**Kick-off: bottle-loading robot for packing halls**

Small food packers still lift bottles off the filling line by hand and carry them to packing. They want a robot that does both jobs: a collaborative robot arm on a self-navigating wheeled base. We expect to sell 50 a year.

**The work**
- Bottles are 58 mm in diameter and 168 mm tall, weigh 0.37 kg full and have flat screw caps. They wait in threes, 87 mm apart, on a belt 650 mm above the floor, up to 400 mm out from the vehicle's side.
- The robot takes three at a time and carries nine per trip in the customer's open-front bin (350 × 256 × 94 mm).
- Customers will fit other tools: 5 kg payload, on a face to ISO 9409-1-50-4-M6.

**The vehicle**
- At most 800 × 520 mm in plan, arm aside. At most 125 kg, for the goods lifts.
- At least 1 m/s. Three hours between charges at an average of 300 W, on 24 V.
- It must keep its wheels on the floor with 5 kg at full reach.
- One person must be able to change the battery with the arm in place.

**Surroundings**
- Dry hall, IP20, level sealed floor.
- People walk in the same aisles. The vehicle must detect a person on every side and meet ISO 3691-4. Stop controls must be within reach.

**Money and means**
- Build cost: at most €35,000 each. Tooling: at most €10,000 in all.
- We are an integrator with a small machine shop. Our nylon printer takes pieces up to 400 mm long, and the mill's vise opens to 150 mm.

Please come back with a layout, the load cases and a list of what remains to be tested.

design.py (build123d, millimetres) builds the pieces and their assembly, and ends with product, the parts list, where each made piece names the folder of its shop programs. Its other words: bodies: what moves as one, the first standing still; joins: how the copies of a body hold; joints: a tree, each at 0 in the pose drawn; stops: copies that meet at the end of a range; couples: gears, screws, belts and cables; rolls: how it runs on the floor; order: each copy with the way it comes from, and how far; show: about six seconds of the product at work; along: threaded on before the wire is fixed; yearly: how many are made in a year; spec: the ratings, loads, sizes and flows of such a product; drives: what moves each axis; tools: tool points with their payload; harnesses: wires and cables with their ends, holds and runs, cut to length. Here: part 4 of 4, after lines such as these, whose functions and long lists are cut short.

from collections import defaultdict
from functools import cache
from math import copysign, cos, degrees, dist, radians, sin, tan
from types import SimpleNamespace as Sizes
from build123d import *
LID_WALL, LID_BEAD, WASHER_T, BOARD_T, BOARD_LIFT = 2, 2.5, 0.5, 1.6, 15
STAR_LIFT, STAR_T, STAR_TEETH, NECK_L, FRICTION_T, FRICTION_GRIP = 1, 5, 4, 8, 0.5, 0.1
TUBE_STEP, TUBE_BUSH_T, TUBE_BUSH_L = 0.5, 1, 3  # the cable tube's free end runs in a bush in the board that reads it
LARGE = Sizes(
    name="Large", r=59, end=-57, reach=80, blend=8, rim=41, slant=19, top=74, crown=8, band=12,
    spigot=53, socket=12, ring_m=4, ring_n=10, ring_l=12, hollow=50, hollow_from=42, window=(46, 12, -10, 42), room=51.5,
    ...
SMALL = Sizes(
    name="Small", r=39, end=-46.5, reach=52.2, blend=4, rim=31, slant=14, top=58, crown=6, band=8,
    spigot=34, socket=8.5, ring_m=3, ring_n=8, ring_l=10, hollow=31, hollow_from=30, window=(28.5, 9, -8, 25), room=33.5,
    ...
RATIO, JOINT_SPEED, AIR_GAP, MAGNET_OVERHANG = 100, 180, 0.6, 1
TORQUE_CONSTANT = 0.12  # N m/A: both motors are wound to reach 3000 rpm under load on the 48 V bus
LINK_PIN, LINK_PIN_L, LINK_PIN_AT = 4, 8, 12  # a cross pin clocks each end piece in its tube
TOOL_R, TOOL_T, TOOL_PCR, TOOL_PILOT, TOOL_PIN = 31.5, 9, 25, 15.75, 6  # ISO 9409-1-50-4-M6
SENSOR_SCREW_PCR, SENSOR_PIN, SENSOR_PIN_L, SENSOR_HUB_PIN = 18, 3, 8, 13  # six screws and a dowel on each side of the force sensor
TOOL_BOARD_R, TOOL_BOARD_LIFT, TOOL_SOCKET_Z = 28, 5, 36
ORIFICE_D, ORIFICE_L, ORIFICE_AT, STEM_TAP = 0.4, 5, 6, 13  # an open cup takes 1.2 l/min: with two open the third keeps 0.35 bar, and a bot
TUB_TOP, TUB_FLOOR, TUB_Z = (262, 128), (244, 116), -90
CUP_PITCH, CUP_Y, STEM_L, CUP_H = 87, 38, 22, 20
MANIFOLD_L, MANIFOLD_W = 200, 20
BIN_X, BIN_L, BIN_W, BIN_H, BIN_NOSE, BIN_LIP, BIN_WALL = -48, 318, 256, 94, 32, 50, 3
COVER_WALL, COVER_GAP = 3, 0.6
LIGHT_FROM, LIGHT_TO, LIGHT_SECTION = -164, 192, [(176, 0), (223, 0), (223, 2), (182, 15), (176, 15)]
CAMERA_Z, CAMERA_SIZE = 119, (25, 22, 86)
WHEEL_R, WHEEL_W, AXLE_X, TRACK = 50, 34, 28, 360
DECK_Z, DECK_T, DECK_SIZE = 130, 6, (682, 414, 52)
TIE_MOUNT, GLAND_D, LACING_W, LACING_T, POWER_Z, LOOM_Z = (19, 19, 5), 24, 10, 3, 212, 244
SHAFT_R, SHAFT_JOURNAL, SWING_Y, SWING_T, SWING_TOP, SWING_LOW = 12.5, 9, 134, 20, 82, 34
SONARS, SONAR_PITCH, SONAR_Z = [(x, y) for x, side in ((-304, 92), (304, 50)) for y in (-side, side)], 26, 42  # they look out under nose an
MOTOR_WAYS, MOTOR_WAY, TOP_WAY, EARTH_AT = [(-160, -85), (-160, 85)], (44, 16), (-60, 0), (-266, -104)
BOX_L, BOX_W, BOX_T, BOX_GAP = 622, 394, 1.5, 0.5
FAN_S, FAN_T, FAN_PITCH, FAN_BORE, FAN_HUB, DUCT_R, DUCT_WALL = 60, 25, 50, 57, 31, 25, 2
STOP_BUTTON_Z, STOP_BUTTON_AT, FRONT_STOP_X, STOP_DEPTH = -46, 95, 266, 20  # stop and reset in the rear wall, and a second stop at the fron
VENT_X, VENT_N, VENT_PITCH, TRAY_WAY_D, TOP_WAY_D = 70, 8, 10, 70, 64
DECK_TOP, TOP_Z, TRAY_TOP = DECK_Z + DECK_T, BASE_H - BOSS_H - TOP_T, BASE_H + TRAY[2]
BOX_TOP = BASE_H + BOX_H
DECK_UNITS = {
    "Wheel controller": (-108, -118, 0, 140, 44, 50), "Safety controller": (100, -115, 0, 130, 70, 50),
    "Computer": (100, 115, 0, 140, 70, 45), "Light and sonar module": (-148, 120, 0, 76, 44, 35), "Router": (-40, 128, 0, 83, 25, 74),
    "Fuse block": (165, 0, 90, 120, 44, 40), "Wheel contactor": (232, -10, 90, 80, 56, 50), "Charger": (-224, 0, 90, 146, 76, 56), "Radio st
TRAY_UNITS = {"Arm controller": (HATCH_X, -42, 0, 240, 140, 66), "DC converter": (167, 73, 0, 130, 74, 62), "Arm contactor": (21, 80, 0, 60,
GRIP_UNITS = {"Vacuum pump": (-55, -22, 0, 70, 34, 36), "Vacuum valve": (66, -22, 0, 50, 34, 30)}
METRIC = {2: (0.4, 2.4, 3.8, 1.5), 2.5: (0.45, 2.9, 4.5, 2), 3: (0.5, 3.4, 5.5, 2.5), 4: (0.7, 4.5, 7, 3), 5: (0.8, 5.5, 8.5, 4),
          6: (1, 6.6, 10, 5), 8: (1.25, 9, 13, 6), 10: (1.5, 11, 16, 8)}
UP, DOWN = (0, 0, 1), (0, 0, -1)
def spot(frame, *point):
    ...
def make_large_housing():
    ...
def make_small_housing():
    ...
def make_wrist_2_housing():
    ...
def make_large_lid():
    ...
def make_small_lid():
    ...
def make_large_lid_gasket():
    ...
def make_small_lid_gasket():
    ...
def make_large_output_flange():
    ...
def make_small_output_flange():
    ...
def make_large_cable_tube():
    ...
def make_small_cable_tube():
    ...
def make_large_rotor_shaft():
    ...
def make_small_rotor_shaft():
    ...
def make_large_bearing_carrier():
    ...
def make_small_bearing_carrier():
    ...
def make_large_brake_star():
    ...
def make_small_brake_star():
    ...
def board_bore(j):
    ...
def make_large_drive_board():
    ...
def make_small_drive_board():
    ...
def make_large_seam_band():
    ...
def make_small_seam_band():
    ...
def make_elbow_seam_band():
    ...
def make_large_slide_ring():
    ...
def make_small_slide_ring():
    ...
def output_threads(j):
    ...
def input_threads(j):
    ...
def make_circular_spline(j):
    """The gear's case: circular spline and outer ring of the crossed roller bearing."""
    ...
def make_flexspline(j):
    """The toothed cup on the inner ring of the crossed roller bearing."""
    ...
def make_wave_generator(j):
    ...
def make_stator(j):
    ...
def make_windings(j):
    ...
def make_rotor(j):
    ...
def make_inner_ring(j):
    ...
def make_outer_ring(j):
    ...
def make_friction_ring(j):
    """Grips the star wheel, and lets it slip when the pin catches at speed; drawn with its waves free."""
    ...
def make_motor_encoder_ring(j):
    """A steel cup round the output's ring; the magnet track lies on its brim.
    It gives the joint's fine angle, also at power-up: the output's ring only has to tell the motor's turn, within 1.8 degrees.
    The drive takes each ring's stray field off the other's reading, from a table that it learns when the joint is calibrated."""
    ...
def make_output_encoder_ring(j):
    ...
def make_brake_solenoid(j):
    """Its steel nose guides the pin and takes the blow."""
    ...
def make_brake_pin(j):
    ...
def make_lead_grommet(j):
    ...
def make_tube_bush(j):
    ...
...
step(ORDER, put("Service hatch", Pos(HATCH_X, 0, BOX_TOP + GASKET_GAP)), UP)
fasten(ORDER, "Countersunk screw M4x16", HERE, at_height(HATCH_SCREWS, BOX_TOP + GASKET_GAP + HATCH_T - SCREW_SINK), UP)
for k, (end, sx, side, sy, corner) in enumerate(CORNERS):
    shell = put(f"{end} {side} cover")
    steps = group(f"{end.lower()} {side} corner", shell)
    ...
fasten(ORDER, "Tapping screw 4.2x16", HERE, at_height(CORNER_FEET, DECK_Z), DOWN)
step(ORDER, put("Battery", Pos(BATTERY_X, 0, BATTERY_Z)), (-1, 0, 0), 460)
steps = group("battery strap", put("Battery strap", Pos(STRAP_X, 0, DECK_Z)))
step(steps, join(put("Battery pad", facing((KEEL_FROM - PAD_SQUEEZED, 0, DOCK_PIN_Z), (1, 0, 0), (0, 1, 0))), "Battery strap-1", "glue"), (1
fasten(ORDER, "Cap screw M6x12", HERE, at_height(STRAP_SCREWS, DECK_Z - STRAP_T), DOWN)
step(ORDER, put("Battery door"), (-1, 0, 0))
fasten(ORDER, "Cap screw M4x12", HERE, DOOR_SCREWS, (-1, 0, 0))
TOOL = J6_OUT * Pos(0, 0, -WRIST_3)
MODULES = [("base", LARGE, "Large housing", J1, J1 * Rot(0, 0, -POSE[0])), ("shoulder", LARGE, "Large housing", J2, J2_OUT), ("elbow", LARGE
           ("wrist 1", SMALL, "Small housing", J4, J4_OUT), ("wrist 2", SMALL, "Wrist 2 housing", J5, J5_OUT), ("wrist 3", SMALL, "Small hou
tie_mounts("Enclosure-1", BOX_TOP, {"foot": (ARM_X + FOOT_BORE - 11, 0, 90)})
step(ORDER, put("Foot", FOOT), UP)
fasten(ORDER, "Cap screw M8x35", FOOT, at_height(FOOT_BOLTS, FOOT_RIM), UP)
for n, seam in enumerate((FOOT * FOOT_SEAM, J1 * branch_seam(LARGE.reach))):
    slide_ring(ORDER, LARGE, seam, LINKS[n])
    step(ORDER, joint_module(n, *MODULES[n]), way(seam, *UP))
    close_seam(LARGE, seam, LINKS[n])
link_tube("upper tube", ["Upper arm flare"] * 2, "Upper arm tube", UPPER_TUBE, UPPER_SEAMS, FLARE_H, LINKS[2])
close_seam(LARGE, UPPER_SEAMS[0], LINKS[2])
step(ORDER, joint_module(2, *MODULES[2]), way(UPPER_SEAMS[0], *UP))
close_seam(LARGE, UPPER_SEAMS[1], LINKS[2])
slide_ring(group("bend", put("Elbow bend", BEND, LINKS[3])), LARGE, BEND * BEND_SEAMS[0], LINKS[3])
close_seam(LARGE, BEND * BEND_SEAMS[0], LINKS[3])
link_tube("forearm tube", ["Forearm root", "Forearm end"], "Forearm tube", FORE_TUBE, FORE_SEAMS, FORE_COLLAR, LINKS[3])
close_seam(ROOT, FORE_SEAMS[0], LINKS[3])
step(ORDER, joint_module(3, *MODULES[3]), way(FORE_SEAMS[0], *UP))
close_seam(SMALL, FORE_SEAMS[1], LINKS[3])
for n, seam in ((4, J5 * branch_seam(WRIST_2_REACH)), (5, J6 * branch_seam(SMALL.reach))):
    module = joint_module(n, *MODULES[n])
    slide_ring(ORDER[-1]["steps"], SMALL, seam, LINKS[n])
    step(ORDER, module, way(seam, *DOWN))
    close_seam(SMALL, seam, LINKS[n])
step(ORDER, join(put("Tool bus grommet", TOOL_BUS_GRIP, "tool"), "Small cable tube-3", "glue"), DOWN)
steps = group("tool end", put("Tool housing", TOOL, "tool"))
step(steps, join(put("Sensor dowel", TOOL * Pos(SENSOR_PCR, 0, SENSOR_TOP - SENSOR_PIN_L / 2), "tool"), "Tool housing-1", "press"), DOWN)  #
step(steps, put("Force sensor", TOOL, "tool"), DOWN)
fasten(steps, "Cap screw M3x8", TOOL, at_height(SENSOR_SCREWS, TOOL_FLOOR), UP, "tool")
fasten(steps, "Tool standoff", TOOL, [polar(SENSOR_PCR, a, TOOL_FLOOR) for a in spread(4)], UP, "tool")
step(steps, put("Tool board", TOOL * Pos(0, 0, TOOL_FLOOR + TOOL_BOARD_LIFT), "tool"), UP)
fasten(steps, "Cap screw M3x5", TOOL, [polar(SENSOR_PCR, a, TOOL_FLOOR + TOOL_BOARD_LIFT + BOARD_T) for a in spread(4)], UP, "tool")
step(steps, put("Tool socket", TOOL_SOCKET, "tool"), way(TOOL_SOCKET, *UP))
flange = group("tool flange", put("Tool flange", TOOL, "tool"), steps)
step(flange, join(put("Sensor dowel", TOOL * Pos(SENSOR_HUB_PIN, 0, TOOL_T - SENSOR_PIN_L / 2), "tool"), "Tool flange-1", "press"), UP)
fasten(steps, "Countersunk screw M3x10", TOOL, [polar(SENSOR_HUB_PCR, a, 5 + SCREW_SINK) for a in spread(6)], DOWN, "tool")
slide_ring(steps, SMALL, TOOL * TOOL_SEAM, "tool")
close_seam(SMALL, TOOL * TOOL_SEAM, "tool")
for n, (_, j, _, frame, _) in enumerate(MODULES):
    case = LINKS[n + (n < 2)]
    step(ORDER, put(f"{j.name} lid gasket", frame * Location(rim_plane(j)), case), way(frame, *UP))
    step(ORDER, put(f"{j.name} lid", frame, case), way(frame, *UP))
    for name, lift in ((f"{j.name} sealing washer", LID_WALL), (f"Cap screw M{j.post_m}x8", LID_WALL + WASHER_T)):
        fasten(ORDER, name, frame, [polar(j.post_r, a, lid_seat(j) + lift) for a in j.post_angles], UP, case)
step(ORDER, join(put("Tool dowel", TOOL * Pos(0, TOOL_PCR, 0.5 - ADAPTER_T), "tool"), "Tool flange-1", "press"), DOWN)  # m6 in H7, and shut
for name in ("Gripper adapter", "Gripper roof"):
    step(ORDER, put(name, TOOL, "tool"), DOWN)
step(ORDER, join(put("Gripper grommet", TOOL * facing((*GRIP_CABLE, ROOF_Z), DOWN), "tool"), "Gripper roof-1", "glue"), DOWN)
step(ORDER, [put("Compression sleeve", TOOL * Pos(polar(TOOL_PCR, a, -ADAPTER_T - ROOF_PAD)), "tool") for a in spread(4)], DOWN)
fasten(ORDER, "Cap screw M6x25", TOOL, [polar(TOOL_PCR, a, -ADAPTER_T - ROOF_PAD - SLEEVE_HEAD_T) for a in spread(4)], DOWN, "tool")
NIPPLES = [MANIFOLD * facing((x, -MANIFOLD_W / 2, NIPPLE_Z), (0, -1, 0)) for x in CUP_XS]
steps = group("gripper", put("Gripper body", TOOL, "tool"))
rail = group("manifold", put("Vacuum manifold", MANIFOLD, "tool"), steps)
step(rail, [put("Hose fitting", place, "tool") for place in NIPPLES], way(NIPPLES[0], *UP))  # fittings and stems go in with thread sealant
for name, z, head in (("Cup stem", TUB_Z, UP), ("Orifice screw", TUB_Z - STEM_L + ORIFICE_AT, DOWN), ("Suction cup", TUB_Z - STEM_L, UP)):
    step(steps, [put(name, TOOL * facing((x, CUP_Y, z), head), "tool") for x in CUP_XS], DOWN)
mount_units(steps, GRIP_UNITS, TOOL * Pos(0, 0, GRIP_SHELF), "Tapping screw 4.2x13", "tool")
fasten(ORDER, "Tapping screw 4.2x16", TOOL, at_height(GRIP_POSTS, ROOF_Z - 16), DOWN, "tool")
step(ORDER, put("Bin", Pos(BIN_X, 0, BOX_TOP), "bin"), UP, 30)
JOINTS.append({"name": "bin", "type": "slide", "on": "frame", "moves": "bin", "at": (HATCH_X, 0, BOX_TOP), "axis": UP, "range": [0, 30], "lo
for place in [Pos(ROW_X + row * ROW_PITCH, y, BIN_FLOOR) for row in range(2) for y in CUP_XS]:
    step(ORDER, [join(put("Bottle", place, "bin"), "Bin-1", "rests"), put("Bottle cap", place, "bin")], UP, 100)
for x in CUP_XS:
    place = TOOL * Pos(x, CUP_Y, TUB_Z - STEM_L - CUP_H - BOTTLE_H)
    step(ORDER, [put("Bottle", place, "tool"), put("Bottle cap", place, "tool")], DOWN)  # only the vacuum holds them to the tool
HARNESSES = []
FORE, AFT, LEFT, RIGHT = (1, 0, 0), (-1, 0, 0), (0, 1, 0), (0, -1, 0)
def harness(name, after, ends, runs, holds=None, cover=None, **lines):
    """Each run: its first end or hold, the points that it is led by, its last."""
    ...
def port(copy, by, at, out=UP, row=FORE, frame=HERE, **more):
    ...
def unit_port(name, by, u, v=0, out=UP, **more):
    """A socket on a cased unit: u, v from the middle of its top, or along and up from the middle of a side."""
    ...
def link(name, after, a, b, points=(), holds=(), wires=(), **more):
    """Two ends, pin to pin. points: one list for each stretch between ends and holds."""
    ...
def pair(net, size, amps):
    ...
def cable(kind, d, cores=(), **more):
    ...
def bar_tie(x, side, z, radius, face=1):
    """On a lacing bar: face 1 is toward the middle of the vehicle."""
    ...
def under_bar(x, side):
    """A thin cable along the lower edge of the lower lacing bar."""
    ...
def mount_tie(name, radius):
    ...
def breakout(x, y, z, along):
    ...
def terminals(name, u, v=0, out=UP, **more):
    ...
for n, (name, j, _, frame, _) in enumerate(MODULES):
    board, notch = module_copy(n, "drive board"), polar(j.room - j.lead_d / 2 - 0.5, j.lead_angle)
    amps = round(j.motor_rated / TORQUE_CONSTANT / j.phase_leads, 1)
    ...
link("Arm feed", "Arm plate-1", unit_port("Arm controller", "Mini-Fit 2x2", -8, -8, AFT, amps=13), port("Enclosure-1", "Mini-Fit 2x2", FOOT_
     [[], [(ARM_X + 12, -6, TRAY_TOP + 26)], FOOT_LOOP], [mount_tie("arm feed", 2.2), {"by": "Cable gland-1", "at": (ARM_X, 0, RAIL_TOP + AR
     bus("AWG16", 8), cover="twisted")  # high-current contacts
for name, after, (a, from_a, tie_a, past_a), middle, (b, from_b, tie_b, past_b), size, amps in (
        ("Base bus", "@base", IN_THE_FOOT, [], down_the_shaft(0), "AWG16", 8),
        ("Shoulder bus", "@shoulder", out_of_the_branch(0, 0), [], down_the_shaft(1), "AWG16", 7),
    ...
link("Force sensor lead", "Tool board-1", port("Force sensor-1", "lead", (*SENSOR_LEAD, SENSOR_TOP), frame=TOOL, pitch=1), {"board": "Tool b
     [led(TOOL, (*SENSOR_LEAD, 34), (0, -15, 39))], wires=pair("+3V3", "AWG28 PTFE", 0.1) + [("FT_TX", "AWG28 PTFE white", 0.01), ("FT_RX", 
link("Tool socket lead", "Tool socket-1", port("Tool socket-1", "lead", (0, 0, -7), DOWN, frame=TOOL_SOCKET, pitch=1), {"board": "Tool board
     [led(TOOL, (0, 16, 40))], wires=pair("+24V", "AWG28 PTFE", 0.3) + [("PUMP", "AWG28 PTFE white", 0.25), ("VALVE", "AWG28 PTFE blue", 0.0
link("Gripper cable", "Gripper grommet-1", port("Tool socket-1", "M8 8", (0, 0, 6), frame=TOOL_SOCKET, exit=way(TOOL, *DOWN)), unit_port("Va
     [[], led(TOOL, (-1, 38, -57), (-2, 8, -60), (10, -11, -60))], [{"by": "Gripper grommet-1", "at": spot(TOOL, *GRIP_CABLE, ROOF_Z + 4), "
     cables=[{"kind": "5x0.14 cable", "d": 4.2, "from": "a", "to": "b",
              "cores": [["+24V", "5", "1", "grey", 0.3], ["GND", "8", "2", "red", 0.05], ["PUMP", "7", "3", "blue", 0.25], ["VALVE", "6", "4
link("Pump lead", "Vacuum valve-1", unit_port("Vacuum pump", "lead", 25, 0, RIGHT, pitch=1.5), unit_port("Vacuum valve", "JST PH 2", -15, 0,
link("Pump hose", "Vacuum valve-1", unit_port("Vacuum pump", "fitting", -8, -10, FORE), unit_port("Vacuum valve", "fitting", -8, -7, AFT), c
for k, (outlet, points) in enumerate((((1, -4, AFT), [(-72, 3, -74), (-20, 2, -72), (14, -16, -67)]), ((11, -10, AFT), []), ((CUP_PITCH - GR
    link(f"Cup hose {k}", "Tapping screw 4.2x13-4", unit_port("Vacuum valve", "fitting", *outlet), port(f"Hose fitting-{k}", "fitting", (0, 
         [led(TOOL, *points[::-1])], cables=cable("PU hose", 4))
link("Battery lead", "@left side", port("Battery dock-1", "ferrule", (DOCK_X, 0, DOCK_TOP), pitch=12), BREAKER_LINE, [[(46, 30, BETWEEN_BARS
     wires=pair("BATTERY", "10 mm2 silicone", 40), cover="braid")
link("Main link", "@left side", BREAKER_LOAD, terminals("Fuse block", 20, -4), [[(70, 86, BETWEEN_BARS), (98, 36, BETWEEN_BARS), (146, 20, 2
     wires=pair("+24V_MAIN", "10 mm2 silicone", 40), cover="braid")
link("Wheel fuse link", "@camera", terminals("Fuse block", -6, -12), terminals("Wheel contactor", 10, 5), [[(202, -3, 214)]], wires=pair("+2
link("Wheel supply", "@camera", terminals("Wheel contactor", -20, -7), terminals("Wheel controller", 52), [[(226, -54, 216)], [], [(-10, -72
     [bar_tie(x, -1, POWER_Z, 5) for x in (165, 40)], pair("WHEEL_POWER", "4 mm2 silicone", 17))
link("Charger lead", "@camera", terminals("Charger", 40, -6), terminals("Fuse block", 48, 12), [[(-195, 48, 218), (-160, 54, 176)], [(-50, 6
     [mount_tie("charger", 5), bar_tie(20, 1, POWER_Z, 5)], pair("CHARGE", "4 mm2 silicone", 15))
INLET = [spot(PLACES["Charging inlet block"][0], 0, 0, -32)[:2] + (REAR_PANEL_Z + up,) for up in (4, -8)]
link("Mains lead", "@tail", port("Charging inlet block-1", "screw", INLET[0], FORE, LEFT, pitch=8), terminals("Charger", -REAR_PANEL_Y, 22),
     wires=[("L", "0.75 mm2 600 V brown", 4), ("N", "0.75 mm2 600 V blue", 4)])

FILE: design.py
link("Earth wire", "@tail", port("Charging inlet block-1", "screw", INLET[1], FORE, LEFT), port(EARTH_SCREW, "ring M4", (*EARTH_AT, DECK_TOP), LEFT, UP),
     [[(-280, -REAR_PANEL_Y, 200), (-271, -REAR_PANEL_Y, 170), (-268, -52, 141)]], wires=[("PE", "1.5 mm2 600 V green-yellow")])
WHEEL_WIRES = ([(f"WHEEL_{p}", f"AWG16 silicone {colour}", 8) for p, colour in zip("UVW", ("brown", "black", "grey"))]
               + [(net, f"AWG24 silicone {colour}", 0.03) for net, colour in (("+5V", "red"), ("GND", "black"), ("HALL_U", "white"), ("HALL_V", "green"), ("HALL_W", "blue"))])
ENCODER_CORES = [(net, colour, 0.1) for net, colour in (("+5V_ENC", "brown"), ("GND", "white"), ("ENC_A+", "green"), ("ENC_A-", "yellow"), ("ENC_B+", "grey"), ("ENC_B-", "pink"))]


def motor_port(side, by, up=0, **more):
    """On the end of a gearmotor."""
    return port(f"{side} gearmotor-1", by, (AXLE_X - MOTOR_END[0], (SWING_Y + MOTOR_END[2]) * (1 if side == "Left" else -1), WHEEL_R + MOTOR_END[1] + up), AFT, LEFT, **more)


for side, (x, y), u in zip(("Right", "Left"), MOTOR_WAYS, (-52, -20)):
    rise = [(x + 14, 1.15 * y, WHEEL_R + MOTOR_END[1] + 8), (x, y, DECK_Z - 10), (x, y, DECK_TOP + 16)]
    link(f"{side} wheel lead", "@camera", motor_port(side, "lead", pitch=2.8), unit_port("Wheel controller", "Mini-Fit 2x4", u, -10, fitted_in_place=True, keyed="by polarising ribs"),
         [rise + [(x, -95, 205), (x, -110, 228)]] if y < 0 else [rise + [(x + 4, 64, 164)], [(x + 22, -52, 184), (x + 28, -80, 226), (x + 30, -108, 230)]], [mount_tie("left wheel", 4.5)] * (y > 0), WHEEL_WIRES, cover="braid")
for side, s, counter, points, holds in (
        ("Right", -1, unit_port("Safety controller", "Micro-Fit 2x3", 29, 14, AFT, fitted_in_place=True), [[(0, -84, 180)]], [under_bar(-60, -1)]),
        ("Left", 1, unit_port("Safety controller", "Micro-Fit 2x3", 10, -12, LEFT, fitted_in_place=True), [[], [(85, 72, 190), (108, 38, 156)], []], [under_bar(-80, 1), under_bar(40, 1), mount_tie("left encoder", 1.8)])):
    rise = [(-152, s * 100, 74), (-174, s * 86, 120), (-174, s * 84, 150), (-152, s * 78, 194)]
    link(f"{side} encoder cable", "@camera", motor_port(side, "mould", -12), counter, [rise, *points], holds, cables=cable("6x0.08 screened twisted pair robot cable", 3.6, ENCODER_CORES))
link("Camera cable", "@camera", port("Depth camera-1", "USB-C", (CAMERA_BACK + 8, CAMERA_SIZE[1] / 2, 146), LEFT, UP, exit=AFT), unit_port("Computer", "USB-C", 12, 22),
     [[(288, 20, 152), (270, 22, 182), (256, 40, 208), (220, 70, POWER_Z)], [(138, 82, 224), (116, 116, 230)]], [bar_tie(170, 1, POWER_Z, 2)], cables=cable("USB cable", 3.5, amps=0.7))
link("Arm supply", "@camera", terminals("Fuse block", -46, 12), terminals("Arm contactor", -8, -8, AFT, after="Arm contactor-1"),
     [[(128, -52, 206), (70, -52, 160)], [(-40, -40, 176), (-70, 8, 270), (-72, 18, 298), (-56, 64, 310)]], [mount_tie("arm supply", 5.6)], pair("+24V_ARM", "6 mm2 silicone", 20))
link("Converter link", "Arm contactor-1", terminals("Arm contactor", 13, -8, FORE), terminals("DC converter", 20, -8, AFT), wires=pair("ARM_POWER", "6 mm2 silicone", 20))
link("Controller link", "Arm contactor-1", terminals("DC converter", -8, -8, AFT), terminals("Arm controller", -46, -10, LEFT), wires=pair("+48V", "1.5 mm2 silicone", 10))
link("Arm network", "@camera", unit_port("Router", "RJ45", -8), unit_port("Arm controller", "RJ45", 42, 16, AFT, after="Arm controller-1"),
     [[(-48, 100, 260), (-52, 40, 260), (-62, 6, 286), (-62, 0, 322)]], cables=cable("Cat6", 3.8))
link("Base network", "@camera", unit_port("Computer", "RJ45", -8, 20), unit_port("Router", "RJ45", 26), [[(76, 136, 248), (20, 134, 260)]], cables=cable("Cat6", 3.8))

LOOM_ENDS = {
    "fuses": unit_port("Fuse block", "Micro-Fit 2x11", -36, -10), "safety": unit_port("Safety controller", "Micro-Fit 2x11", 20, -15),
    "fields": unit_port("Safety controller", "Micro-Fit 2x6", 48, 4), "drives": unit_port("Safety controller", "Micro-Fit 2x7", -48, -15),
    "computer": unit_port("Computer", "Micro-Fit 2x7", 40, 15), "lights": unit_port("Light and sonar module", "Micro-Fit 2x8", 18, 6),
    "sonars": unit_port("Light and sonar module", "Micro-Fit 2x6", -18, 6), "wheels": unit_port("Wheel controller", "Micro-Fit 2x7", 20, -8),
    "wheel coil": unit_port("Wheel contactor", "Micro-Fit 2x2", 28, -14), "arm coil": unit_port("Arm contactor", "Micro-Fit 2x2", 19, -8, AFT),
    "arm": unit_port("Arm controller", "Micro-Fit 2x4", 18, 16, AFT), "charger": unit_port("Charger", "Micro-Fit 2x1", 14, 10),
    "router": unit_port("Router", "Micro-Fit 2x1", -32), "fan": port("Fan frame-1", "JST XH 2", (-FAN_S / 2, -18, FAN_T / 2), AFT, UP, FAN),
    "power button": port("Power button block-1", "screw", (0, 0, -32), DOWN, frame=PLACES["Power button block"][0], pitch=8, after="@tail"),
    "release": port("Brake release switch block-1", "Micro-Fit 2x5", (0, 0, -32), DOWN, frame=PLACES["Brake release switch block"][0], after="@tail"),
    "radio": unit_port("Radio stop receiver", "Micro-Fit 2x3", 24, 12), **{f"{side.lower()} brake": motor_port(side, "JST PA 2", 13) for side in ("Right", "Left")},
    "module": port("Top frame-1", "Micro-Fit 2x10", (-4, -38, TOP_Z - 5), RIGHT, mates="Module loom.base", after="Arm contactor-1"),
    "base": port("Top frame-1", "Micro-Fit 2x10", (-4, -38, TOP_Z - 5), LEFT, mates="Control loom.module"),
    "reset": port("Reset button block-1", "Micro-Fit 2x1", (0, 0, -32), DOWN, frame=PLACES["Reset button block"][0]),
    "stop 1": port("Stop button block-1", "Micro-Fit 2x2", (0, 0, -STOP_DEPTH), DOWN, frame=PLACES["Stop button block"][0]),
    "stop 2": port("Stop button block-2", "Micro-Fit 2x2", (FRONT_STOP_X + 15, BOX_W / 2 - BOX_T - 13, BOX_TOP + STOP_BUTTON_Z), FORE, UP),
    **{f"scanner {k}": port(f"Laser scanner-{k}", "Micro-Fit 2x4", (x, y - copysign(40, y), LOOM_Z), (0, -copysign(1, y), 0), after="@top frame") for k, (x, y) in enumerate(SCANNERS, 1)},
    **{f"sonar {k}": port(f"Ultrasonic sensor-{k}", "JST PA 3", (x, y, DECK_Z)) for k, (x, y) in enumerate(SONARS, 1)},
    **{f"lamp {k}": port(f"End lamp-{k}", "JST PH 2", (0, 0, 0), DOWN, frame=place) for k, place in enumerate(NOSE_LAMP_PLUGS, 1)},
    **{f"strip {k}": port(f"LED strip-{k}", "JST PH 2", (LIGHT_LEAD[0], s * (LIGHT_SECTION[0][0] - 2), LIGHT_LEAD[1]), (0, -s, 0)) for k, s in ((1, -1), (2, 1))}}
LOOM_HOLDS = {
    **{f"{side} {end} post": bar_tie(x, s, LOOM_Z, r) for side, s in (("right", -1), ("left", 1)) for end, x, r in (("rear", -175, 3.6), ("middle", -30, 4.6), ("front", 170, 5.1))},
    "at safety": bar_tie(80, -1, LOOM_Z, 4.4), "at fuses": breakout(210, 0, LOOM_Z, LEFT), "at computer": bar_tie(92, 1, LOOM_Z, 5), "at lights": bar_tie(-108, 1, LOOM_Z, 4.6),
    "nose": breakout(275, 0, 232, LEFT), "tail": breakout(-272, 50, 240, LEFT), **{name: mount_tie(name, 3) for name in ("tray", "tray rear", "tray left")},
    **{name: mount_tie(name, 1.4) for name in ("behind fan", "before fan", "tray front")},
    **{f"{end} {side}": breakout(sx * 272, s * y, 178, UP) for end, sx, y in (("nose", 1, 48), ("tail", -1, 58)) for side, s in (("right", -1), ("left", 1))}}
TRUNK = ["scanner 2", "right rear post", "right middle post", "at safety", "right front post", "at fuses", "left front post", "at computer", "left middle post", "at lights", "left rear post", "tail"]
LOOM_RUNS = [
    *map(list, zip(TRUNK, TRUNK[1:])), ["at fuses", "fuses"], ["at safety", (104, -78, 232), (116, -98, 226), "safety"], ["at safety", (58, -78, 232), (52, -98, 226), "drives"],
    ["right front post", (150, -78, 232), (146, -96, 224), "fields"], ["at computer", (126, 90, 257), (138, 122, 235), "computer"],
    ["at lights", (-124, 79, 232), (-130, 96, 225), "lights"], ["left rear post", (-158, 79, 232), (-162, 96, 225), "sonars"], ["at lights", (-84, 80, 254), (-74, 106, 254), "router"],
    ["right middle post", (-62, -80, 235), (-80, -96, 226), "wheels"], ["left front post", (250, 74, LOOM_Z), "scanner 1"], ["at fuses", (240, -22, 240), "nose"], ["at fuses", (232, 24, 232), "wheel coil"],
    ["nose", "nose right"], ["nose", "nose left"], ["tail", (-272, -24, 246), (-272, -58, 215), "tail right"], ["tail", (-272, 70, 222), "tail left"], ["tail", (-278, 32, 226), "power button"],
    ["tail", (-254, 20, 234), "charger"],
    *[[hold, *([(0.93 * x, y, 152)] if x > 0 else [(-282, 0.68 * y, 148), (-298, 0.86 * y, 142)]), f"sonar {k}"] for k, (hold, (x, y)) in enumerate(zip(("tail right", "tail left", "nose right", "nose left"), SONARS), 1)],
    *[[hold, (0.92 * place.position.X, 0.7 * place.position.Y, 150), spot(place, 0, 0, -16), f"lamp {k}"]
      for k, (hold, place) in enumerate(zip(("nose right", "nose left", "tail right", "tail left"), NOSE_LAMP_PLUGS), 1)],
    *[[f"{side} middle post", (18, s * 78, 230), (21, s * 120, 212), (22, s * 140, 170), f"strip {k}"] for k, side, s in ((1, "right", -1), (2, "left", 1))],
    ["tail", (-276, 12, 232), "release"], ["left middle post", (-8, 60, 232), (-14, 32, 205), "radio"],
    *[[f"{side} rear post", (-150, s * 72, 226), (-146, s * 72, 180), (-146, s * 85, 142), (-144, s * 86, 120), (-130, s * 102, 96), f"{side} brake"] for side, s in (("right", -1), ("left", 1))],
    ["right middle post", (-8, -72, 254), "module"]]
MODULE_RUNS = [
    ["base", (-22, -10, 266), (-66, -8, 280), (-86, -2, 298), "tray"], ["tray", "tray rear"], ["tray rear", (-244, -60, 320), "stop 1"], ["tray rear", "reset"],
    ["tray", (-98, 4, 324), (-62, -22, 337), "arm"], ["tray", (-104, 60, 298), "tray left"], ["tray left", "arm coil"], ["tray left", (-10, 134, 304), "fan"],
    ["tray left", "behind fan"], ["behind fan", (VENT_X, 113, 293), "before fan"], ["before fan", "tray front"], ["tray front", (284, 112, 304), (296, 150, 324), "stop 2"]]


def stations(table, runs):
    return {name: item for name, item in table.items() if any(name in (run[0], run[-1]) for run in runs)}


def loom_wires():
    """The wires of the base's and of the top module's loom. Pins are taken in turn at each end."""
    taken, wires, above = defaultdict(int), ([], []), stations(LOOM_ENDS, MODULE_RUNS)

    def connect(a, b, amps, *nets):
        if (a in above) != (b in above):  # through the plug pair at which the top module parts from the base
            for end in (a, b):
                connect(end, "base" if end in above else "module", amps, *nets)
            return
        for net, colour in nets:
            taken[a] += 1
            taken[b] += 1
            wires[a in above].append([net, f"{a}.{taken[a]}", f"{b}.{taken[b]}", f"AWG{22 if amps > 0.5 else 26} {colour}", amps])

    def channels(net):
        return (f"{net}_A", "violet"), (f"{net}_B", "grey")

    for unit, amps in (("computer", 1), ("safety", 1.2), ("lights", 0.6), ("router", 0.2), ("radio", 0.1), ("fan", 0.1), ("wheels", 0.2), ("arm", 1.5)):
        connect("fuses", unit, amps, (f"+24V_{unit.upper()}_LOGIC", "red"), ("GND", "black"))
    connect("fuses", "power button", 0.01, ("ON", "white"), ("GND", "black"))
    connect("fuses", "computer", 0.01, ("SHUT_DOWN", "white"))
    for unit in ("safety", "lights", "wheels"):
        connect("computer", unit, 0.05, (f"CAN_H_{unit.upper()}", "yellow"), (f"CAN_L_{unit.upper()}", "green"))
    for coil in ("wheel", "arm"):
        connect("safety", f"{coil} coil", 0.2, *channels(f"{coil.upper()}_COIL"), ("GND", "black"), (f"{coil.upper()}_MIRROR", "orange"))
    for k, (a, b) in enumerate((("safety", "stop 1"), ("stop 1", "stop 2"), ("stop 2", "radio"), ("radio", "safety"))):
        connect(a, b, 0.02, *channels(f"STOP{k}"))
    connect("safety", "reset", 0.02, ("RESET_OUT", "white"), ("RESET_IN", "blue"))
    for source, net in (("wheels", "BRAKE_OUT"), ("fuses", "+24V_RELEASE")):
        connect(source, "release", 0.6, (net, "red"), (f"{source.upper()}_RETURN", "black"))
    for side in ("right", "left"):
        connect("release", f"{side} brake", 0.3, ("BRAKE+", "orange"), ("BRAKE-", "blue"))
    connect("safety", "release", 0.02, ("BRAKED_OUT", "white"), ("BRAKED_IN", "blue"))
    connect("safety", "charger", 0.02, ("UNPLUGGED_OUT", "white"), ("UNPLUGGED_IN", "blue"))
    connect("drives", "wheels", 0.02, *channels("TORQUE_OFF"), *channels("SPEED_RIGHT"), *channels("SPEED_LEFT"), ("HALT", "orange"))
    connect("drives", "arm", 0.02, *channels("EMERGENCY"), *channels("SAFEGUARD"), *channels("STOWED"))
    for k in (1, 2):
        connect("fields", f"scanner {k}", 0.25, (f"+24V_SCANNER{k}", "red"), ("GND", "black"), *channels(f"OSSD{k}"), *channels(f"FIELD{k}"))
        connect("computer", f"scanner {k}", 0.02, (f"SCAN_A{k}", "yellow"), (f"SCAN_B{k}", "green"))
        connect("lights", f"strip {k}", 0.13, (f"STRIP{k}", "blue"), ("GND", "black"))
    for k in (1, 2, 3, 4):
        connect("lights", f"lamp {k}", 0.02, (f"LAMP{k}", "blue"), ("GND", "black"))
        connect("sonars", f"sonar {k}", 0.03, ("+24V_SONAR", "red"), ("GND", "black"), (f"ECHO{k}", "white"))
    return wires


for name, after, runs, wires in zip(("Control loom", "Module loom"), ("@camera", "Arm contactor-1"), (LOOM_RUNS, MODULE_RUNS), loom_wires()):
    harness(name, after, stations(LOOM_ENDS, runs), runs, stations(LOOM_HOLDS, runs), "ties", wires=wires)  # the CAN and scanner pairs are twisted


# ================================================================ pieces
def made(material, finish, *names, **more):
    return {name: {"folder": name.lower().replace(" ", "_"), "material": material, "finish": finish, **more} for name in names}


def bought(what, material, finish, grams, holes=(), **more):
    threads = [thread(False, h["tap"], h["at"], tuple(Vector(h["at"]) + Vector(h["along"]) * h["thread"])) for h in holes]
    return {"bought": what, "material": material, "finish": finish, "grams": grams, **({"threads": threads} if threads else {}), **more}


def thread(male, m, start, end, pitch=None):
    return {"male": male, "d": m, "pitch": pitch or METRIC[m][0], "from": start, "to": end}


def panel_pieces(name, what, finish, panel):
    return {name: bought(what, "PA6", finish, 20, threads=[thread(True, 22, (0, 0, 0), (0, 0, -panel - 10), 1)]),
            f"{name} block": bought(what, "PA6", "black plastic", 20, threads=[thread(False, 22, (0, 0, 0), (0, 0, -11), 1)])}


def standoff(m, length, stud):
    return bought(f"hexagon standoff M{m} x {length}, male-female, stud {stud}", "steel", "zinc steel", round(0.19 * length + 0.05 * stud, 1),
                  threads=[thread(True, m, (0, 0, 0), (0, 0, -stud)), thread(False, m, (0, 0, length), (0, 0, max(length - 7, 1)))])


def module_pieces(j):
    gear = f"strain wave reducer, short hollow unit {j.gear} with crossed roller bearing and lip seal, {RATIO} to 1, {j.rated} N m"
    motor = (f"frameless torque motor {2 * j.stator_r:g} x {j.stack}, bore {2 * j.hub_r:g}, {j.motor_rated} N m rated, {j.motor_peak} N m peak, 48 V, "
             f"Kt {TORQUE_CONSTANT}, {j.ohms} ohm")
    brake = f"brake solenoid 12 V 2 W with sprung {j.pin} mm catch pin in a steel guide"
    magnet = "bonded neodymium of 0.7 T, magnetised axially in one sine wave"
    pieces = {
        "circular spline": bought(gear, "alloy steel", "grey steel", j.grams[0]),
        "flexspline": bought(gear, "alloy steel", "bright steel", j.grams[1], output_threads(j)),
        "wave generator": bought(gear, "alloy steel", "bright steel", j.grams[2], input_threads(j)),
        "motor stator": bought(motor, "laminated silicon steel", "steel", j.grams[3]),
        "motor windings": bought(motor, "copper, potted", "copper", j.grams[4]),
        "motor rotor": bought(motor, "steel ring with neodymium magnets", "nickel", j.grams[5]),
        "bearing inner ring": {"bought": f"BEARING {j.bearing}"}, "bearing outer ring": {"bought": f"BEARING {j.bearing}"},
        "friction ring": bought(f"corrugated tolerance ring {2 * j.neck:g} x {STAR_T}", "spring steel", "steel", round(j.neck / 10, 1), flexible=True),
        "motor encoder ring": bought(f"magnetic encoder ring {2 * j.track[1]:g} on a steel shield cup, {magnet}, absolute in one turn", "steel and bonded magnet", "black", j.grams[6]),
        "output encoder ring": bought(f"magnetic encoder ring {2 * j.out_ring:g}, {magnet}, absolute", "bonded magnet", "black", j.tube),
        "brake solenoid": bought(brake, "zinc steel", "zinc steel", j.brake_grams[0]), "brake pin": bought(brake, "hardened steel", "steel", j.brake_grams[1]),
        "tube bush": bought(f"flanged plain bearing {2 * (j.tube - TUBE_STEP):g} x {2 * board_bore(j):g} x {TUBE_BUSH_L + 1}", "PA6", "grey plastic", round(j.tube / 25, 1)),
        "lead grommet": bought(f"sleeve grommet for a {j.lead_d} mm hole", "silicone", "black rubber", round(j.lead_d / 40, 1)), "sealing washer": {"bought": f"NYLON M{j.post_m}"},
        "board standoff": standoff(j.post_m, BOARD_LIFT, 4 * j.post_m), "lid standoff": standoff(j.post_m, j.post_l, 6)}
    return {f"{j.name} {name}": piece for name, piece in pieces.items()}


ALLOY, STEEL, BRIGHT, IRON_GREY, GLOW = "aluminium 6061-T6", "mild steel S235", "aluminium", "#5b5f63 paint", "#45c4ff plastic"
# Machine screws go in with medium thread lock.
CAP_SCREWS = [(2, 20), (2.5, 8), (3, 5), (3, 8), (3, 12), (3, 25), (4, 6), (4, 8), (4, 12), (4, 16), (4, 30), (6, 12), (6, 20), (6, 25), (6, 30), (8, 20), (8, 35), (10, 45)]
SUNK_SCREWS = [(3, 10), (4, 12), (4, 16), (5, 16), (8, 20), (8, 25)]
GEARMOTOR = "brushless right-angle gear motor 24 V 200 W, 15 to 1, 8 N m, with Hall sensors, differential safety encoder and 1 N m brake, {} hand"
CASTOR = "swivel castor with toe guard, top plate 74 x 64, 100 x 25 polyurethane, 100 kg"
BATTERY_SWITCH = "two-pole rocker switch and circuit breaker 40 A, 80 V DC, panel"
CAMERA, BOTTLE, AXIAL_FAN = "depth camera, USB", "bottle 0.35 l with cap, filled", "axial fan 60 x 60 x 25, ribbed frame, 24 V 2 W, 38 m3/h"
PIECES = {
    **made("aluminium A356", "#7c7e80 paint", "Large housing", "Small housing", "Wrist 2 housing", "Elbow bend"),
    **made("PA12", "#9cc7e6 paint", "Large lid", "Small lid"),
    **made("foam", "black rubber", "Large lid gasket", "Small lid gasket", "Hatch gasket", "Battery pad"), **made("rubber NBR", "black rubber", "Large seam band", "Small seam band", "Elbow seam band"),
    **made("PTFE", "light grey plastic", "Large slide ring", "Small slide ring"),
    **made(ALLOY, BRIGHT, "Foot", "Upper arm flare", "Upper arm tube", "Forearm root", "Forearm end", "Forearm tube", "Tool housing", "Gripper adapter", "Large bearing carrier", "Small bearing carrier",
           "Large cable tube", "Small cable tube", "Swing arm", "Subframe rail", "Arm plate", "Cross bar", "Equipment tray", "Lacing bar"),
    **made("aluminium 7075-T6", BRIGHT, "Large output flange", "Small output flange", "Tool flange"),
    **made("steel C45", "steel", "Large rotor shaft", "Small rotor shaft", "Large brake star", "Small brake star"),
    **made("FR4", "green", "Large drive board", "Small drive board", "Tool board"),
    **made("PA12", "#2e2f31 paint", "Gripper roof"), **made("PA12", "#9b9d9f paint", "Gripper body"),
    **made("aluminium 6063-T6", BRIGHT, "Vacuum manifold", threads=[thread(False, 8, (x, 0, -MANIFOLD_W / 2), (x, 0, 2)) for x in CUP_XS]),
    **made(ALLOY, BRIGHT, "Cup stem", threads=[thread(True, STEM_THREAD[0], (0, 0, STEM_THREAD[1]), (0, 0, STEM_THREAD[2]))]),
    **made("PA12", IRON_GREY, "Right side cover", "Left side cover", "Front right cover", "Front left cover", "Rear right cover", "Rear left cover", "Nose cover", "Tail cover", "Battery door"),
    **made("ABS", "#686c70 plastic", "Top cover"), **made("rubber EPDM", "#2c2d2f plastic", "Front bumper", "Rear bumper", "Battery mat"),
    **made("acrylic", "white plastic", "Reflector"), **made("PC", GLOW, "Light diffuser"),
    **made(STEEL, "black paint", "Deck", "Keel", "Cross shaft", "Top frame", "Mounting boss", "Battery stop", "Bumper post"),
    **made(STEEL, "zinc steel", "Frame post", "Bumper iron", "Battery strap", "Camera bracket", "Castor pad", "Castor spacer"),
    **made("stainless steel 304", "brushed stainless steel", "Enclosure", "Service hatch"),
    **made("PVC", "grey plastic", "Air duct"),
    **module_pieces(LARGE), **module_pieces(SMALL),
    **{f"{side} gearmotor": bought(GEARMOTOR.format(side.lower()), "aluminium and steel", "black paint", 2600, GEARBOX_THREADS) for side in ("Right", "Left")},
    **{f"{side} gearmotor shaft": bought(GEARMOTOR.format(side.lower()), "steel", "steel", 140, AXLE_THREADS) for side in ("Right", "Left")},
    "Drive wheel": bought("polyurethane drive wheel 100 x 34, bore 15 with keyway, cast iron, 250 kg", "cast iron and polyurethane", "black plastic", 1100),
    "Pivot bush": bought("wrapped plain bush 18 x 20 x 20", "bronze", "bronze", 9),
    "Castor plate": bought(CASTOR, "zinc steel", "black paint", 220), "Castor fork": bought(CASTOR, "steel", "#2c2d2f paint", 430),
    "Castor wheel": bought(CASTOR, "polyurethane", "#222325 plastic", 250),
    "Laser scanner": bought("safety laser scanner 24 V 6 W", "aluminium", "black plastic", 800),
    "Depth camera": bought(CAMERA, "aluminium", BRIGHT, 70, CAMERA_THREADS), "Camera window": bought(CAMERA, "acrylic", "black plastic", 2),
    "Ultrasonic sensor": bought("ultrasonic sensor 24 V", "PBT", "black plastic", 60, SONAR_THREADS),
    "Battery": bought("lithium NMC battery 24 V 50 Ah with protection board and thermistor", "ABS", "blue plastic", 9800),
    "Battery dock": bought("blind-mate battery connector, two floating pins, 75 A, with screw terminals", "PA6 and brass", "black plastic", 90),
    "Radio stop receiver": bought("wireless emergency stop receiver 24 V 2 W, two safety contacts", "PC", "yellow plastic", 120),
    "Wheel controller": bought("two-channel motor controller 24 V, 2 x 25 A peak, with logic supply, Hall inputs, safe torque off, speed and brake outputs", "aluminium", "black paint", 600),
    "Safety controller": bought("safety controller 24 V 5 W with speed monitor for two encoders", "PC", "yellow plastic", 450),
    "Computer": bought("fanless computer 24 V 20 W", "aluminium", "dark grey paint", 900),
    "Light and sonar module": bought("light and sonar I/O module 24 V", "ABS", "grey plastic", 200),
    "Main breaker": bought(BATTERY_SWITCH, "PA6", "black plastic", 246, BREAKER_THREADS), "Main breaker rocker": bought(BATTERY_SWITCH, "PA6", "red plastic", 4),
    "Fuse block": bought("distribution block 24 V, 60 A, with main relay and resettable electronic fuses", "PA6", "black plastic", 300),
    "Wheel contactor": bought("dual safety contactor 24 V 50 A, two coils, with mirror contacts", "PA6", "grey plastic", 450),
    "Charger": bought("double-insulated battery charger 100 to 230 V, 24 V 15 A, with mains-present contact", "aluminium", BRIGHT, 1100),
    "Arm controller": bought("robot arm DC control box 48 V, with logic supply, two-channel safety inputs, brake chopper and 10 A bus fuse", "steel", "light grey paint", 4300),
    "DC converter": bought("DC converter 24 to 48 V, 500 W", "aluminium", BRIGHT, 1100),
    "Arm contactor": bought("dual safety contactor 24 V 40 A, two coils, with mirror contacts", "PA6", "grey plastic", 350),
    "Router": bought("dual-band wireless router 24 V 5 W", "ABS", "white plastic", 200),
    "Fan frame": bought(AXIAL_FAN, "PBT", "black plastic", 45), "Fan rotor": bought(AXIAL_FAN, "PBT", "dark grey plastic", 26),
    **panel_pieces("Stop button", "mushroom emergency stop switch, short body, 22 mm hole, 2 NC", "red plastic", BOX_T),
    **panel_pieces("Reset button", "push button, 22 mm hole, 24 V, 1 NO", "blue plastic", BOX_T),
    **panel_pieces("Charging inlet", "charging inlet, 22 mm hole, 250 V 10 A", "black plastic", COVER_WALL),
    **panel_pieces("Power button", "on-off switch, 22 mm hole, 24 V", "blue plastic", COVER_WALL),
    **panel_pieces("Brake release switch", "latching switch, 22 mm hole, 24 V 3 A, two changeover contacts and 1 NC", "yellow plastic", COVER_WALL),
    "LED strip": bought("blue LED strip 24 V 3 W", "polyimide", "white plastic", 12), "End lamp": bought("blue LED light tile 24 V 0.5 W", "PC", GLOW, 8),
    "Force sensor": bought("six-axis force and torque sensor 56 mm", "aluminium", BRIGHT, 60, SENSOR_THREADS),
    "Tool socket": bought("circular connector M8, 8 pins, panel", "brass", "nickel", 6, threads=[thread(True, 8, (0, 0, 0), (0, 0, -7), 1)]),
    "Tool standoff": standoff(3, TOOL_BOARD_LIFT, 8),
    "Vacuum pump": bought("diaphragm vacuum pump 24 V 6 W, 5 l/min", "PPS", "black plastic", 160),
    "Vacuum valve": bought("vacuum valve block 24 V, three channels, each with filter, non-return valve, vacuum switch and a 0.4 W release valve that is shut without power; with pump relay", "PA6", "grey plastic", 90),
    "Hose fitting": bought("push-in fitting M5 for 4 mm hose", "brass", "nickel", 4, threads=[thread(True, 5, (0, 0, 0), (0, 0, -5))]),
    "Orifice screw": bought(f"flow restrictor screw M5 x {ORIFICE_L}, {ORIFICE_D} mm orifice", "brass", "brass", 0.6, threads=[thread(True, 5, (0, 0, 0), (0, 0, -ORIFICE_L))]),
    "Suction cup": bought("bellows suction cup 20 mm, 1.5 folds, silicone, M5 male", "silicone", "light grey plastic", 4, threads=[thread(True, 5, (0, 0, 0), (0, 0, 5))]),
    "Bin": bought(f"open-front storage bin {BIN_L + BIN_NOSE} x {BIN_W} x {BIN_H} with stacking rim", "PP", "#2f4f9e plastic", 500),
    "Bottle": bought(BOTTLE, "HDPE", "white plastic", 370, prop=True), "Bottle cap": bought(BOTTLE, "PP", "#a82c36 plastic", 3),
    **{f"Cap screw M{m}x{length}": {"bought": f"ISO4762 M{m}x{length}"} for m, length in CAP_SCREWS},
    **{f"Countersunk screw M{m}x{length}": {"bought": f"ISO10642 M{m}x{length}"} for m, length in SUNK_SCREWS},
    **{f"Tapping screw 4.2x{length}": {"bought": f"TAPPING 4.2x{length}"} for length in (13, 16)},

    "Foot dowel": {"bought": "ISO2338 8x20"}, "Tool dowel": {"bought": "ISO2338 6x10"}, "Sensor dowel": {"bought": f"ISO2338 {SENSOR_PIN}x{SENSOR_PIN_L}"},
    "Link pin": {"bought": f"ISO2338 {LINK_PIN}x{LINK_PIN_L}"}, "Tool bus grommet": bought("strain relief grommet for a 7 mm hole", "rubber EPDM", "black rubber", 0.3),
    "Tie mount": bought("self-adhesive cable tie mount 19 x 19", "PA6", "white plastic", 1), "Cable gland": bought("split push-in cable grommet for a 24 mm hole", "rubber EPDM", "black rubber", 9),
    "Slot grommet": bought("oval grommet for a 44 x 16 slot", "rubber EPDM", "black rubber", 2), "Gripper grommet": bought("sleeve grommet for a 7 mm hole", "rubber EPDM", "black rubber", 0.4),
    "Tray grommet": bought(f"open grommet for a {TRAY_WAY_D} mm hole", "rubber EPDM", "black rubber", 5),
    "Compression sleeve": bought("headed compression limiter for M6, 11 x 12, head 18", "steel", "zinc steel", 8),
    "Large washer": bought("mudguard washer 6.4 x 30 x 2", "steel", "zinc steel", 10.6),
    "Hatch spacer": bought("spacer 4.3 x 8 x 2", "stainless steel", "steel", 0.6),
}


def copies(name, piece):
    return [place * piece for place in PLACES[name]]


if __name__ == "__main__":
    assembly = Compound(children=[
        *copies("Large housing", make_large_housing()),  # Large housing
        *copies("Small housing", make_small_housing()),  # Small housing
        *copies("Wrist 2 housing", make_wrist_2_housing()),  # Wrist 2 housing
        *copies("Elbow bend", make_elbow_bend()),  # Elbow bend
        *copies("Large lid", make_large_lid()),  # Large lid
        *copies("Small lid", make_small_lid()),  # Small lid
        *copies("Large lid gasket", make_large_lid_gasket()),  # Large lid gasket
        *copies("Small lid gasket", make_small_lid_gasket()),  # Small lid gasket
        *copies("Large seam band", make_large_seam_band()),  # Large seam band
        *copies("Small seam band", make_small_seam_band()),  # Small seam band
        *copies("Elbow seam band", make_elbow_seam_band()),  # Elbow seam band
        *copies("Large slide ring", make_large_slide_ring()),  # Large slide ring
        *copies("Small slide ring", make_small_slide_ring()),  # Small slide ring
        *copies("Foot", make_foot()),  # Foot
        *copies("Upper arm flare", make_upper_arm_flare()),  # Upper arm flare
        *copies("Upper arm tube", make_upper_arm_tube()),  # Upper arm tube
        *copies("Forearm root", make_forearm_root()),  # Forearm root
        *copies("Forearm end", make_forearm_end()),  # Forearm end
        *copies("Forearm tube", make_forearm_tube()),  # Forearm tube
        *copies("Tool housing", make_tool_housing()),  # Tool housing
        *copies("Gripper adapter", make_gripper_adapter()),  # Gripper adapter
        *copies("Large bearing carrier", make_large_bearing_carrier()),  # Large bearing carrier
        *copies("Small bearing carrier", make_small_bearing_carrier()),  # Small bearing carrier
        *copies("Large cable tube", make_large_cable_tube()),  # Large cable tube
        *copies("Small cable tube", make_small_cable_tube()),  # Small cable tube
        *copies("Swing arm", make_swing_arm()),  # Swing arm
        *copies("Subframe rail", make_subframe_rail()),  # Subframe rail
        *copies("Arm plate", make_arm_plate()),  # Arm plate
        *copies("Cross bar", make_cross_bar()),  # Cross bar
        *copies("Equipment tray", make_equipment_tray()),  # Equipment tray
        *copies("Lacing bar", make_lacing_bar()),  # Lacing bar
        *copies("Large output flange", make_large_output_flange()),  # Large output flange
        *copies("Small output flange", make_small_output_flange()),  # Small output flange
        *copies("Tool flange", make_tool_flange()),  # Tool flange
        *copies("Large rotor shaft", make_large_rotor_shaft()),  # Large rotor shaft
        *copies("Small rotor shaft", make_small_rotor_shaft()),  # Small rotor shaft
        *copies("Large brake star", make_large_brake_star()),  # Large brake star
        *copies("Small brake star", make_small_brake_star()),  # Small brake star
        *copies("Large drive board", make_large_drive_board()),  # Large drive board
        *copies("Small drive board", make_small_drive_board()),  # Small drive board
        *copies("Tool board", make_tool_board()),  # Tool board
        *copies("Gripper roof", make_gripper_roof()),  # Gripper roof
        *copies("Gripper body", make_gripper_body()),  # Gripper body
        *copies("Vacuum manifold", make_vacuum_manifold()),  # Vacuum manifold
        *copies("Cup stem", make_cup_stem()),  # Cup stem
        *copies("Right side cover", make_right_side_cover()),  # Right side cover
        *copies("Left side cover", make_left_side_cover()),  # Left side cover
        *copies("Front right cover", make_front_right_cover()),  # Front right cover
        *copies("Front left cover", make_front_left_cover()),  # Front left cover
        *copies("Rear right cover", make_rear_right_cover()),  # Rear right cover
        *copies("Rear left cover", make_rear_left_cover()),  # Rear left cover
        *copies("Nose cover", make_nose_cover()),  # Nose cover
        *copies("Tail cover", make_tail_cover()),  # Tail cover
        *copies("Battery door", make_battery_door()),  # Battery door
        *copies("Top cover", make_top_cover()),  # Top cover
        *copies("Front bumper", make_front_bumper()),  # Front bumper
        *copies("Rear bumper", make_rear_bumper()),  # Rear bumper
        *copies("Battery mat", make_battery_mat()),  # Battery mat
        *copies("Reflector", make_reflector()),  # Reflector
        *copies("Light diffuser", make_light_diffuser()),  # Light diffuser
        *copies("Deck", make_deck()),  # Deck
        *copies("Keel", make_keel()),  # Keel
        *copies("Cross shaft", make_cross_shaft()),  # Cross shaft
        *copies("Top frame", make_top_frame()),  # Top frame
        *copies("Mounting boss", make_mounting_boss()),  # Mounting boss
        *copies("Frame post", make_frame_post()),  # Frame post
        *copies("Battery strap", make_battery_strap()),  # Battery strap
        *copies("Battery pad", make_battery_pad()),  # Battery pad
        *copies("Battery stop", make_battery_stop()),  # Battery stop
        *copies("Bumper iron", make_bumper_iron()),  # Bumper iron
        *copies("Bumper post", make_bumper_post()),  # Bumper post
        *copies("Camera bracket", make_camera_bracket()),  # Camera bracket
        *copies("Castor pad", make_castor_pad()),  # Castor pad
        *copies("Castor spacer", make_castor_spacer()),  # Castor spacer
        *copies("Enclosure", make_enclosure()),  # Enclosure
        *copies("Service hatch", make_service_hatch()),  # Service hatch
        *copies("Hatch gasket", make_hatch_gasket()),  # Hatch gasket
        *copies("Air duct", make_air_duct()),  # Air duct
        *copies("Large circular spline", make_circular_spline(LARGE)),  # Large circular spline
        *copies("Large flexspline", make_flexspline(LARGE)),  # Large flexspline
        *copies("Large wave generator", make_wave_generator(LARGE)),  # Large wave generator
        *copies("Large motor stator", make_stator(LARGE)),  # Large motor stator
        *copies("Large motor windings", make_windings(LARGE)),  # Large motor windings
        *copies("Large motor rotor", make_rotor(LARGE)),  # Large motor rotor
        *copies("Large bearing inner ring", make_inner_ring(LARGE)),  # Large bearing inner ring
        *copies("Large bearing outer ring", make_outer_ring(LARGE)),  # Large bearing outer ring
        *copies("Large friction ring", make_friction_ring(LARGE)),  # Large friction ring
        *copies("Large motor encoder ring", make_motor_encoder_ring(LARGE)),  # Large motor encoder ring
        *copies("Large output encoder ring", make_output_encoder_ring(LARGE)),  # Large output encoder ring
        *copies("Large brake solenoid", make_brake_solenoid(LARGE)),  # Large brake solenoid
        *copies("Large brake pin", make_brake_pin(LARGE)),  # Large brake pin
        *copies("Large lead grommet", make_lead_grommet(LARGE)),  # Large lead grommet
        *copies("Large tube bush", make_tube_bush(LARGE)),  # Large tube bush
        *copies("Large sealing washer", make_sealing_washer(LARGE)),  # Large sealing washer
        *copies("Large board standoff", make_standoff(LARGE.post_m, BOARD_LIFT, 4 * LARGE.post_m)),  # Large board standoff
        *copies("Large lid standoff", make_standoff(LARGE.post_m, LARGE.post_l, 6)),  # Large lid standoff
        *copies("Small circular spline", make_circular_spline(SMALL)),  # Small circular spline
        *copies("Small flexspline", make_flexspline(SMALL)),  # Small flexspline
        *copies("Small wave generator", make_wave_generator(SMALL)),  # Small wave generator
        *copies("Small motor stator", make_stator(SMALL)),  # Small motor stator
        *copies("Small motor windings", make_windings(SMALL)),  # Small motor windings
        *copies("Small motor rotor", make_rotor(SMALL)),  # Small motor rotor
        *copies("Small bearing inner ring", make_inner_ring(SMALL)),  # Small bearing inner ring
        *copies("Small bearing outer ring", make_outer_ring(SMALL)),  # Small bearing outer ring
        *copies("Small friction ring", make_friction_ring(SMALL)),  # Small friction ring
        *copies("Small motor encoder ring", make_motor_encoder_ring(SMALL)),  # Small motor encoder ring
        *copies("Small output encoder ring", make_output_encoder_ring(SMALL)),  # Small output encoder ring
        *copies("Small brake solenoid", make_brake_solenoid(SMALL)),  # Small brake solenoid
        *copies("Small brake pin", make_brake_pin(SMALL)),  # Small brake pin
        *copies("Small lead grommet", make_lead_grommet(SMALL)),  # Small lead grommet
        *copies("Small tube bush", make_tube_bush(SMALL)),  # Small tube bush
        *copies("Small sealing washer", make_sealing_washer(SMALL)),  # Small sealing washer
        *copies("Small board standoff", make_standoff(SMALL.post_m, BOARD_LIFT, 4 * SMALL.post_m)),  # Small board standoff
        *copies("Small lid standoff", make_standoff(SMALL.post_m, SMALL.post_l, 6)),  # Small lid standoff
        *copies("Right gearmotor", make_wheel_gearmotor(-1)),  # Right gearmotor
        *copies("Left gearmotor", make_wheel_gearmotor(1)),  # Left gearmotor
        *copies("Right gearmotor shaft", make_wheel_axle()),  # Right gearmotor shaft
        *copies("Left gearmotor shaft", make_wheel_axle()),  # Left gearmotor shaft
        *copies("Drive wheel", make_drive_wheel()),  # Drive wheel
        *copies("Pivot bush", make_pivot_bush()),  # Pivot bush
        *copies("Castor plate", make_castor_plate()),  # Castor plate
        *copies("Castor fork", make_castor_fork()),  # Castor fork
        *copies("Castor wheel", make_castor_wheel()),  # Castor wheel
        *copies("Laser scanner", make_laser_scanner()),  # Laser scanner
        *copies("Depth camera", make_depth_camera()),  # Depth camera
        *copies("Camera window", make_camera_window()),  # Camera window
        *copies("Ultrasonic sensor", make_ultrasonic_sensor()),  # Ultrasonic sensor
        *copies("Battery", make_battery()),  # Battery
        *copies("Battery dock", make_battery_dock()),  # Battery dock
        *copies("Radio stop receiver", make_unit(DECK_UNITS["Radio stop receiver"])),  # Radio stop receiver
        *copies("Wheel controller", make_unit(DECK_UNITS["Wheel controller"])),  # Wheel controller
        *copies("Safety controller", make_unit(DECK_UNITS["Safety controller"])),  # Safety controller
        *copies("Computer", make_unit(DECK_UNITS["Computer"])),  # Computer
        *copies("Light and sonar module", make_unit(DECK_UNITS["Light and sonar module"])),  # Light and sonar module
        *copies("Main breaker", make_main_breaker()),  # Main breaker
        *copies("Main breaker rocker", make_breaker_rocker()),  # Main breaker rocker
        *copies("Fuse block", make_unit(DECK_UNITS["Fuse block"])),  # Fuse block
        *copies("Wheel contactor", make_unit(DECK_UNITS["Wheel contactor"])),  # Wheel contactor
        *copies("Charger", make_unit(DECK_UNITS["Charger"])),  # Charger
        *copies("Arm controller", make_unit(TRAY_UNITS["Arm controller"])),  # Arm controller
        *copies("DC converter", make_unit(TRAY_UNITS["DC converter"])),  # DC converter
        *copies("Arm contactor", make_unit(TRAY_UNITS["Arm contactor"])),  # Arm contactor
        *copies("Router", make_unit(DECK_UNITS["Router"])),  # Router
        *copies("Fan frame", make_fan_frame()),  # Fan frame
        *copies("Fan rotor", make_fan_rotor()),  # Fan rotor
        *copies("Stop button", make_panel_head(15, 26, BOX_T)),  # Stop button
        *copies("Stop button block", make_panel_block(STOP_DEPTH)),  # Stop button block
        *copies("Reset button", make_panel_head(11, 8, BOX_T)),  # Reset button
        *copies("Reset button block", make_panel_block()),  # Reset button block
        *copies("Charging inlet", make_panel_head(13, 8, COVER_WALL)),  # Charging inlet
        *copies("Charging inlet block", make_panel_block()),  # Charging inlet block
        *copies("Power button", make_panel_head(11, 8, COVER_WALL)),  # Power button
        *copies("Power button block", make_panel_block()),  # Power button block
        *copies("Brake release switch", make_panel_head(11, 8, COVER_WALL)),  # Brake release switch
        *copies("Brake release switch block", make_panel_block()),  # Brake release switch block
        *copies("LED strip", make_led_strip()),  # LED strip
        *copies("End lamp", make_nose_lamp()),  # End lamp
        *copies("Force sensor", make_force_sensor()),  # Force sensor
        *copies("Tool socket", make_tool_socket()),  # Tool socket
        *copies("Tool standoff", make_standoff(3, TOOL_BOARD_LIFT, 8)),  # Tool standoff
        *copies("Vacuum pump", make_unit(GRIP_UNITS["Vacuum pump"])),  # Vacuum pump
        *copies("Vacuum valve", make_unit(GRIP_UNITS["Vacuum valve"])),  # Vacuum valve
        *copies("Hose fitting", make_hose_nipple()),  # Hose fitting
        *copies("Orifice screw", make_orifice_screw()),  # Orifice screw
        *copies("Suction cup", make_suction_cup()),  # Suction cup
        *copies("Bin", make_bin()),  # Bin
        *copies("Bottle", make_bottle()),  # Bottle
        *copies("Bottle cap", make_bottle_cap()),  # Bottle cap
        *copies("Cap screw M2x20", make_cap_screw(2, 20)),  # Cap screw M2x20
        *copies("Cap screw M2.5x8", make_cap_screw(2.5, 8)),  # Cap screw M2.5x8
        *copies("Cap screw M3x5", make_cap_screw(3, 5)),  # Cap screw M3x5
        *copies("Cap screw M3x8", make_cap_screw(3, 8)),  # Cap screw M3x8
        *copies("Cap screw M3x12", make_cap_screw(3, 12)),  # Cap screw M3x12
        *copies("Cap screw M3x25", make_cap_screw(3, 25)),  # Cap screw M3x25
        *copies("Cap screw M4x6", make_cap_screw(4, 6)),  # Cap screw M4x6
        *copies("Cap screw M4x8", make_cap_screw(4, 8)),  # Cap screw M4x8
        *copies("Cap screw M4x12", make_cap_screw(4, 12)),  # Cap screw M4x12
        *copies("Cap screw M4x16", make_cap_screw(4, 16)),  # Cap screw M4x16
        *copies("Cap screw M4x30", make_cap_screw(4, 30)),  # Cap screw M4x30
        *copies("Cap screw M6x12", make_cap_screw(6, 12)),  # Cap screw M6x12
        *copies("Cap screw M6x20", make_cap_screw(6, 20)),  # Cap screw M6x20
        *copies("Cap screw M6x25", make_cap_screw(6, 25)),  # Cap screw M6x25
        *copies("Cap screw M6x30", make_cap_screw(6, 30)),  # Cap screw M6x30
        *copies("Cap screw M8x20", make_cap_screw(8, 20)),  # Cap screw M8x20
        *copies("Cap screw M8x35", make_cap_screw(8, 35)),  # Cap screw M8x35
        *copies("Cap screw M10x45", make_cap_screw(10, 45)),  # Cap screw M10x45
        *copies("Countersunk screw M3x10", make_sunk_screw(3, 10)),  # Countersunk screw M3x10
        *copies("Countersunk screw M4x12", make_sunk_screw(4, 12)),  # Countersunk screw M4x12
        *copies("Countersunk screw M4x16", make_sunk_screw(4, 16)),  # Countersunk screw M4x16
        *copies("Countersunk screw M5x16", make_sunk_screw(5, 16)),  # Countersunk screw M5x16
        *copies("Countersunk screw M8x20", make_sunk_screw(8, 20)),  # Countersunk screw M8x20
        *copies("Countersunk screw M8x25", make_sunk_screw(8, 25)),  # Countersunk screw M8x25
        *copies("Tapping screw 4.2x13", make_tapping_screw(13)),  # Tapping screw 4.2x13
        *copies("Tapping screw 4.2x16", make_tapping_screw(16)),  # Tapping screw 4.2x16
        *copies("Foot dowel", make_dowel(8, 20)),  # Foot dowel
        *copies("Tool dowel", make_dowel(TOOL_PIN, 10)),  # Tool dowel
        *copies("Sensor dowel", make_dowel(SENSOR_PIN, SENSOR_PIN_L)),  # Sensor dowel
        *copies("Link pin", make_dowel(LINK_PIN, LINK_PIN_L)),  # Link pin
        *copies("Tie mount", make_tie_mount()),  # Tie mount
        *copies("Cable gland", make_cable_gland()),  # Cable gland
        *copies("Slot grommet", make_slot_grommet()),  # Slot grommet
        *copies("Tray grommet", make_tray_grommet()),  # Tray grommet
        *copies("Gripper grommet", make_gripper_grommet()),  # Gripper grommet
        *copies("Tool bus grommet", make_tool_bus_grommet()),  # Tool bus grommet
        *copies("Compression sleeve", make_compression_sleeve()),  # Compression sleeve
        *copies("Large washer", make_large_washer()),  # Large washer
        *copies("Hatch spacer", make_hatch_spacer()),  # Hatch spacer
    ])

product = {
    "name": "Mobile manipulator: six-axis cobot arm with suction gripper on a wheeled base",
    "yearly": 50,
    "pieces": PIECES,
    "bodies": dict(BODIES),
    "joins": JOINS,
    "joints": JOINTS,
    "stops": STOPS,
    "couples": COUPLES,
    "drives": DRIVES,
    "rolls": {"along": [1, 0, 0], "wheels": ROLLING},
    "tools": [{"on": "Tool flange-1", "at": spot(TOOL, 0, 0, 0), "payload_kg": 5}],
    "harnesses": HARNESSES,
    "order": ORDER,
    "show": [
        *[{"move": dict(zip((module[0] for module in MODULES), angles)), "seconds": seconds} for *angles, seconds in (
            (0, 3.7, -13.2, -9.5, -5, 0, 0.7),
            (-112.7, -10.3, 21.3, 11, 0, 202.7, 2.3),
            (-112.7, -10.6, 36.9, 26.3, 0, 202.7, 0.6),
            (-112.7, -9, 44.1, 35.1, 0, 202.7, 0.4),
            (-112.7, -6.3, 49.6, 43.3, 0, 202.7, 0.4))],
        {"move": {"roll": 500}, "seconds": 2},
    ],
    "spec": {"grams": 110400, "volts": 24, "watts": 300, "run_hours": 3, "ip": 20,
             "flows": [{"of": "air", "bar": 0.6, "in": spot(TOOL, x, CUP_Y, TUB_Z - STEM_L), "out": spot(nipple, 0, 0, 8), "bore": ORIFICE_D} for x, nipple in zip(CUP_XS, NIPPLES)],  # 0.6 bar of vacuum
             "mates": [["Tool flange-1", "PCD 50"], ["Foot-1", "PCD 132"]]},
}
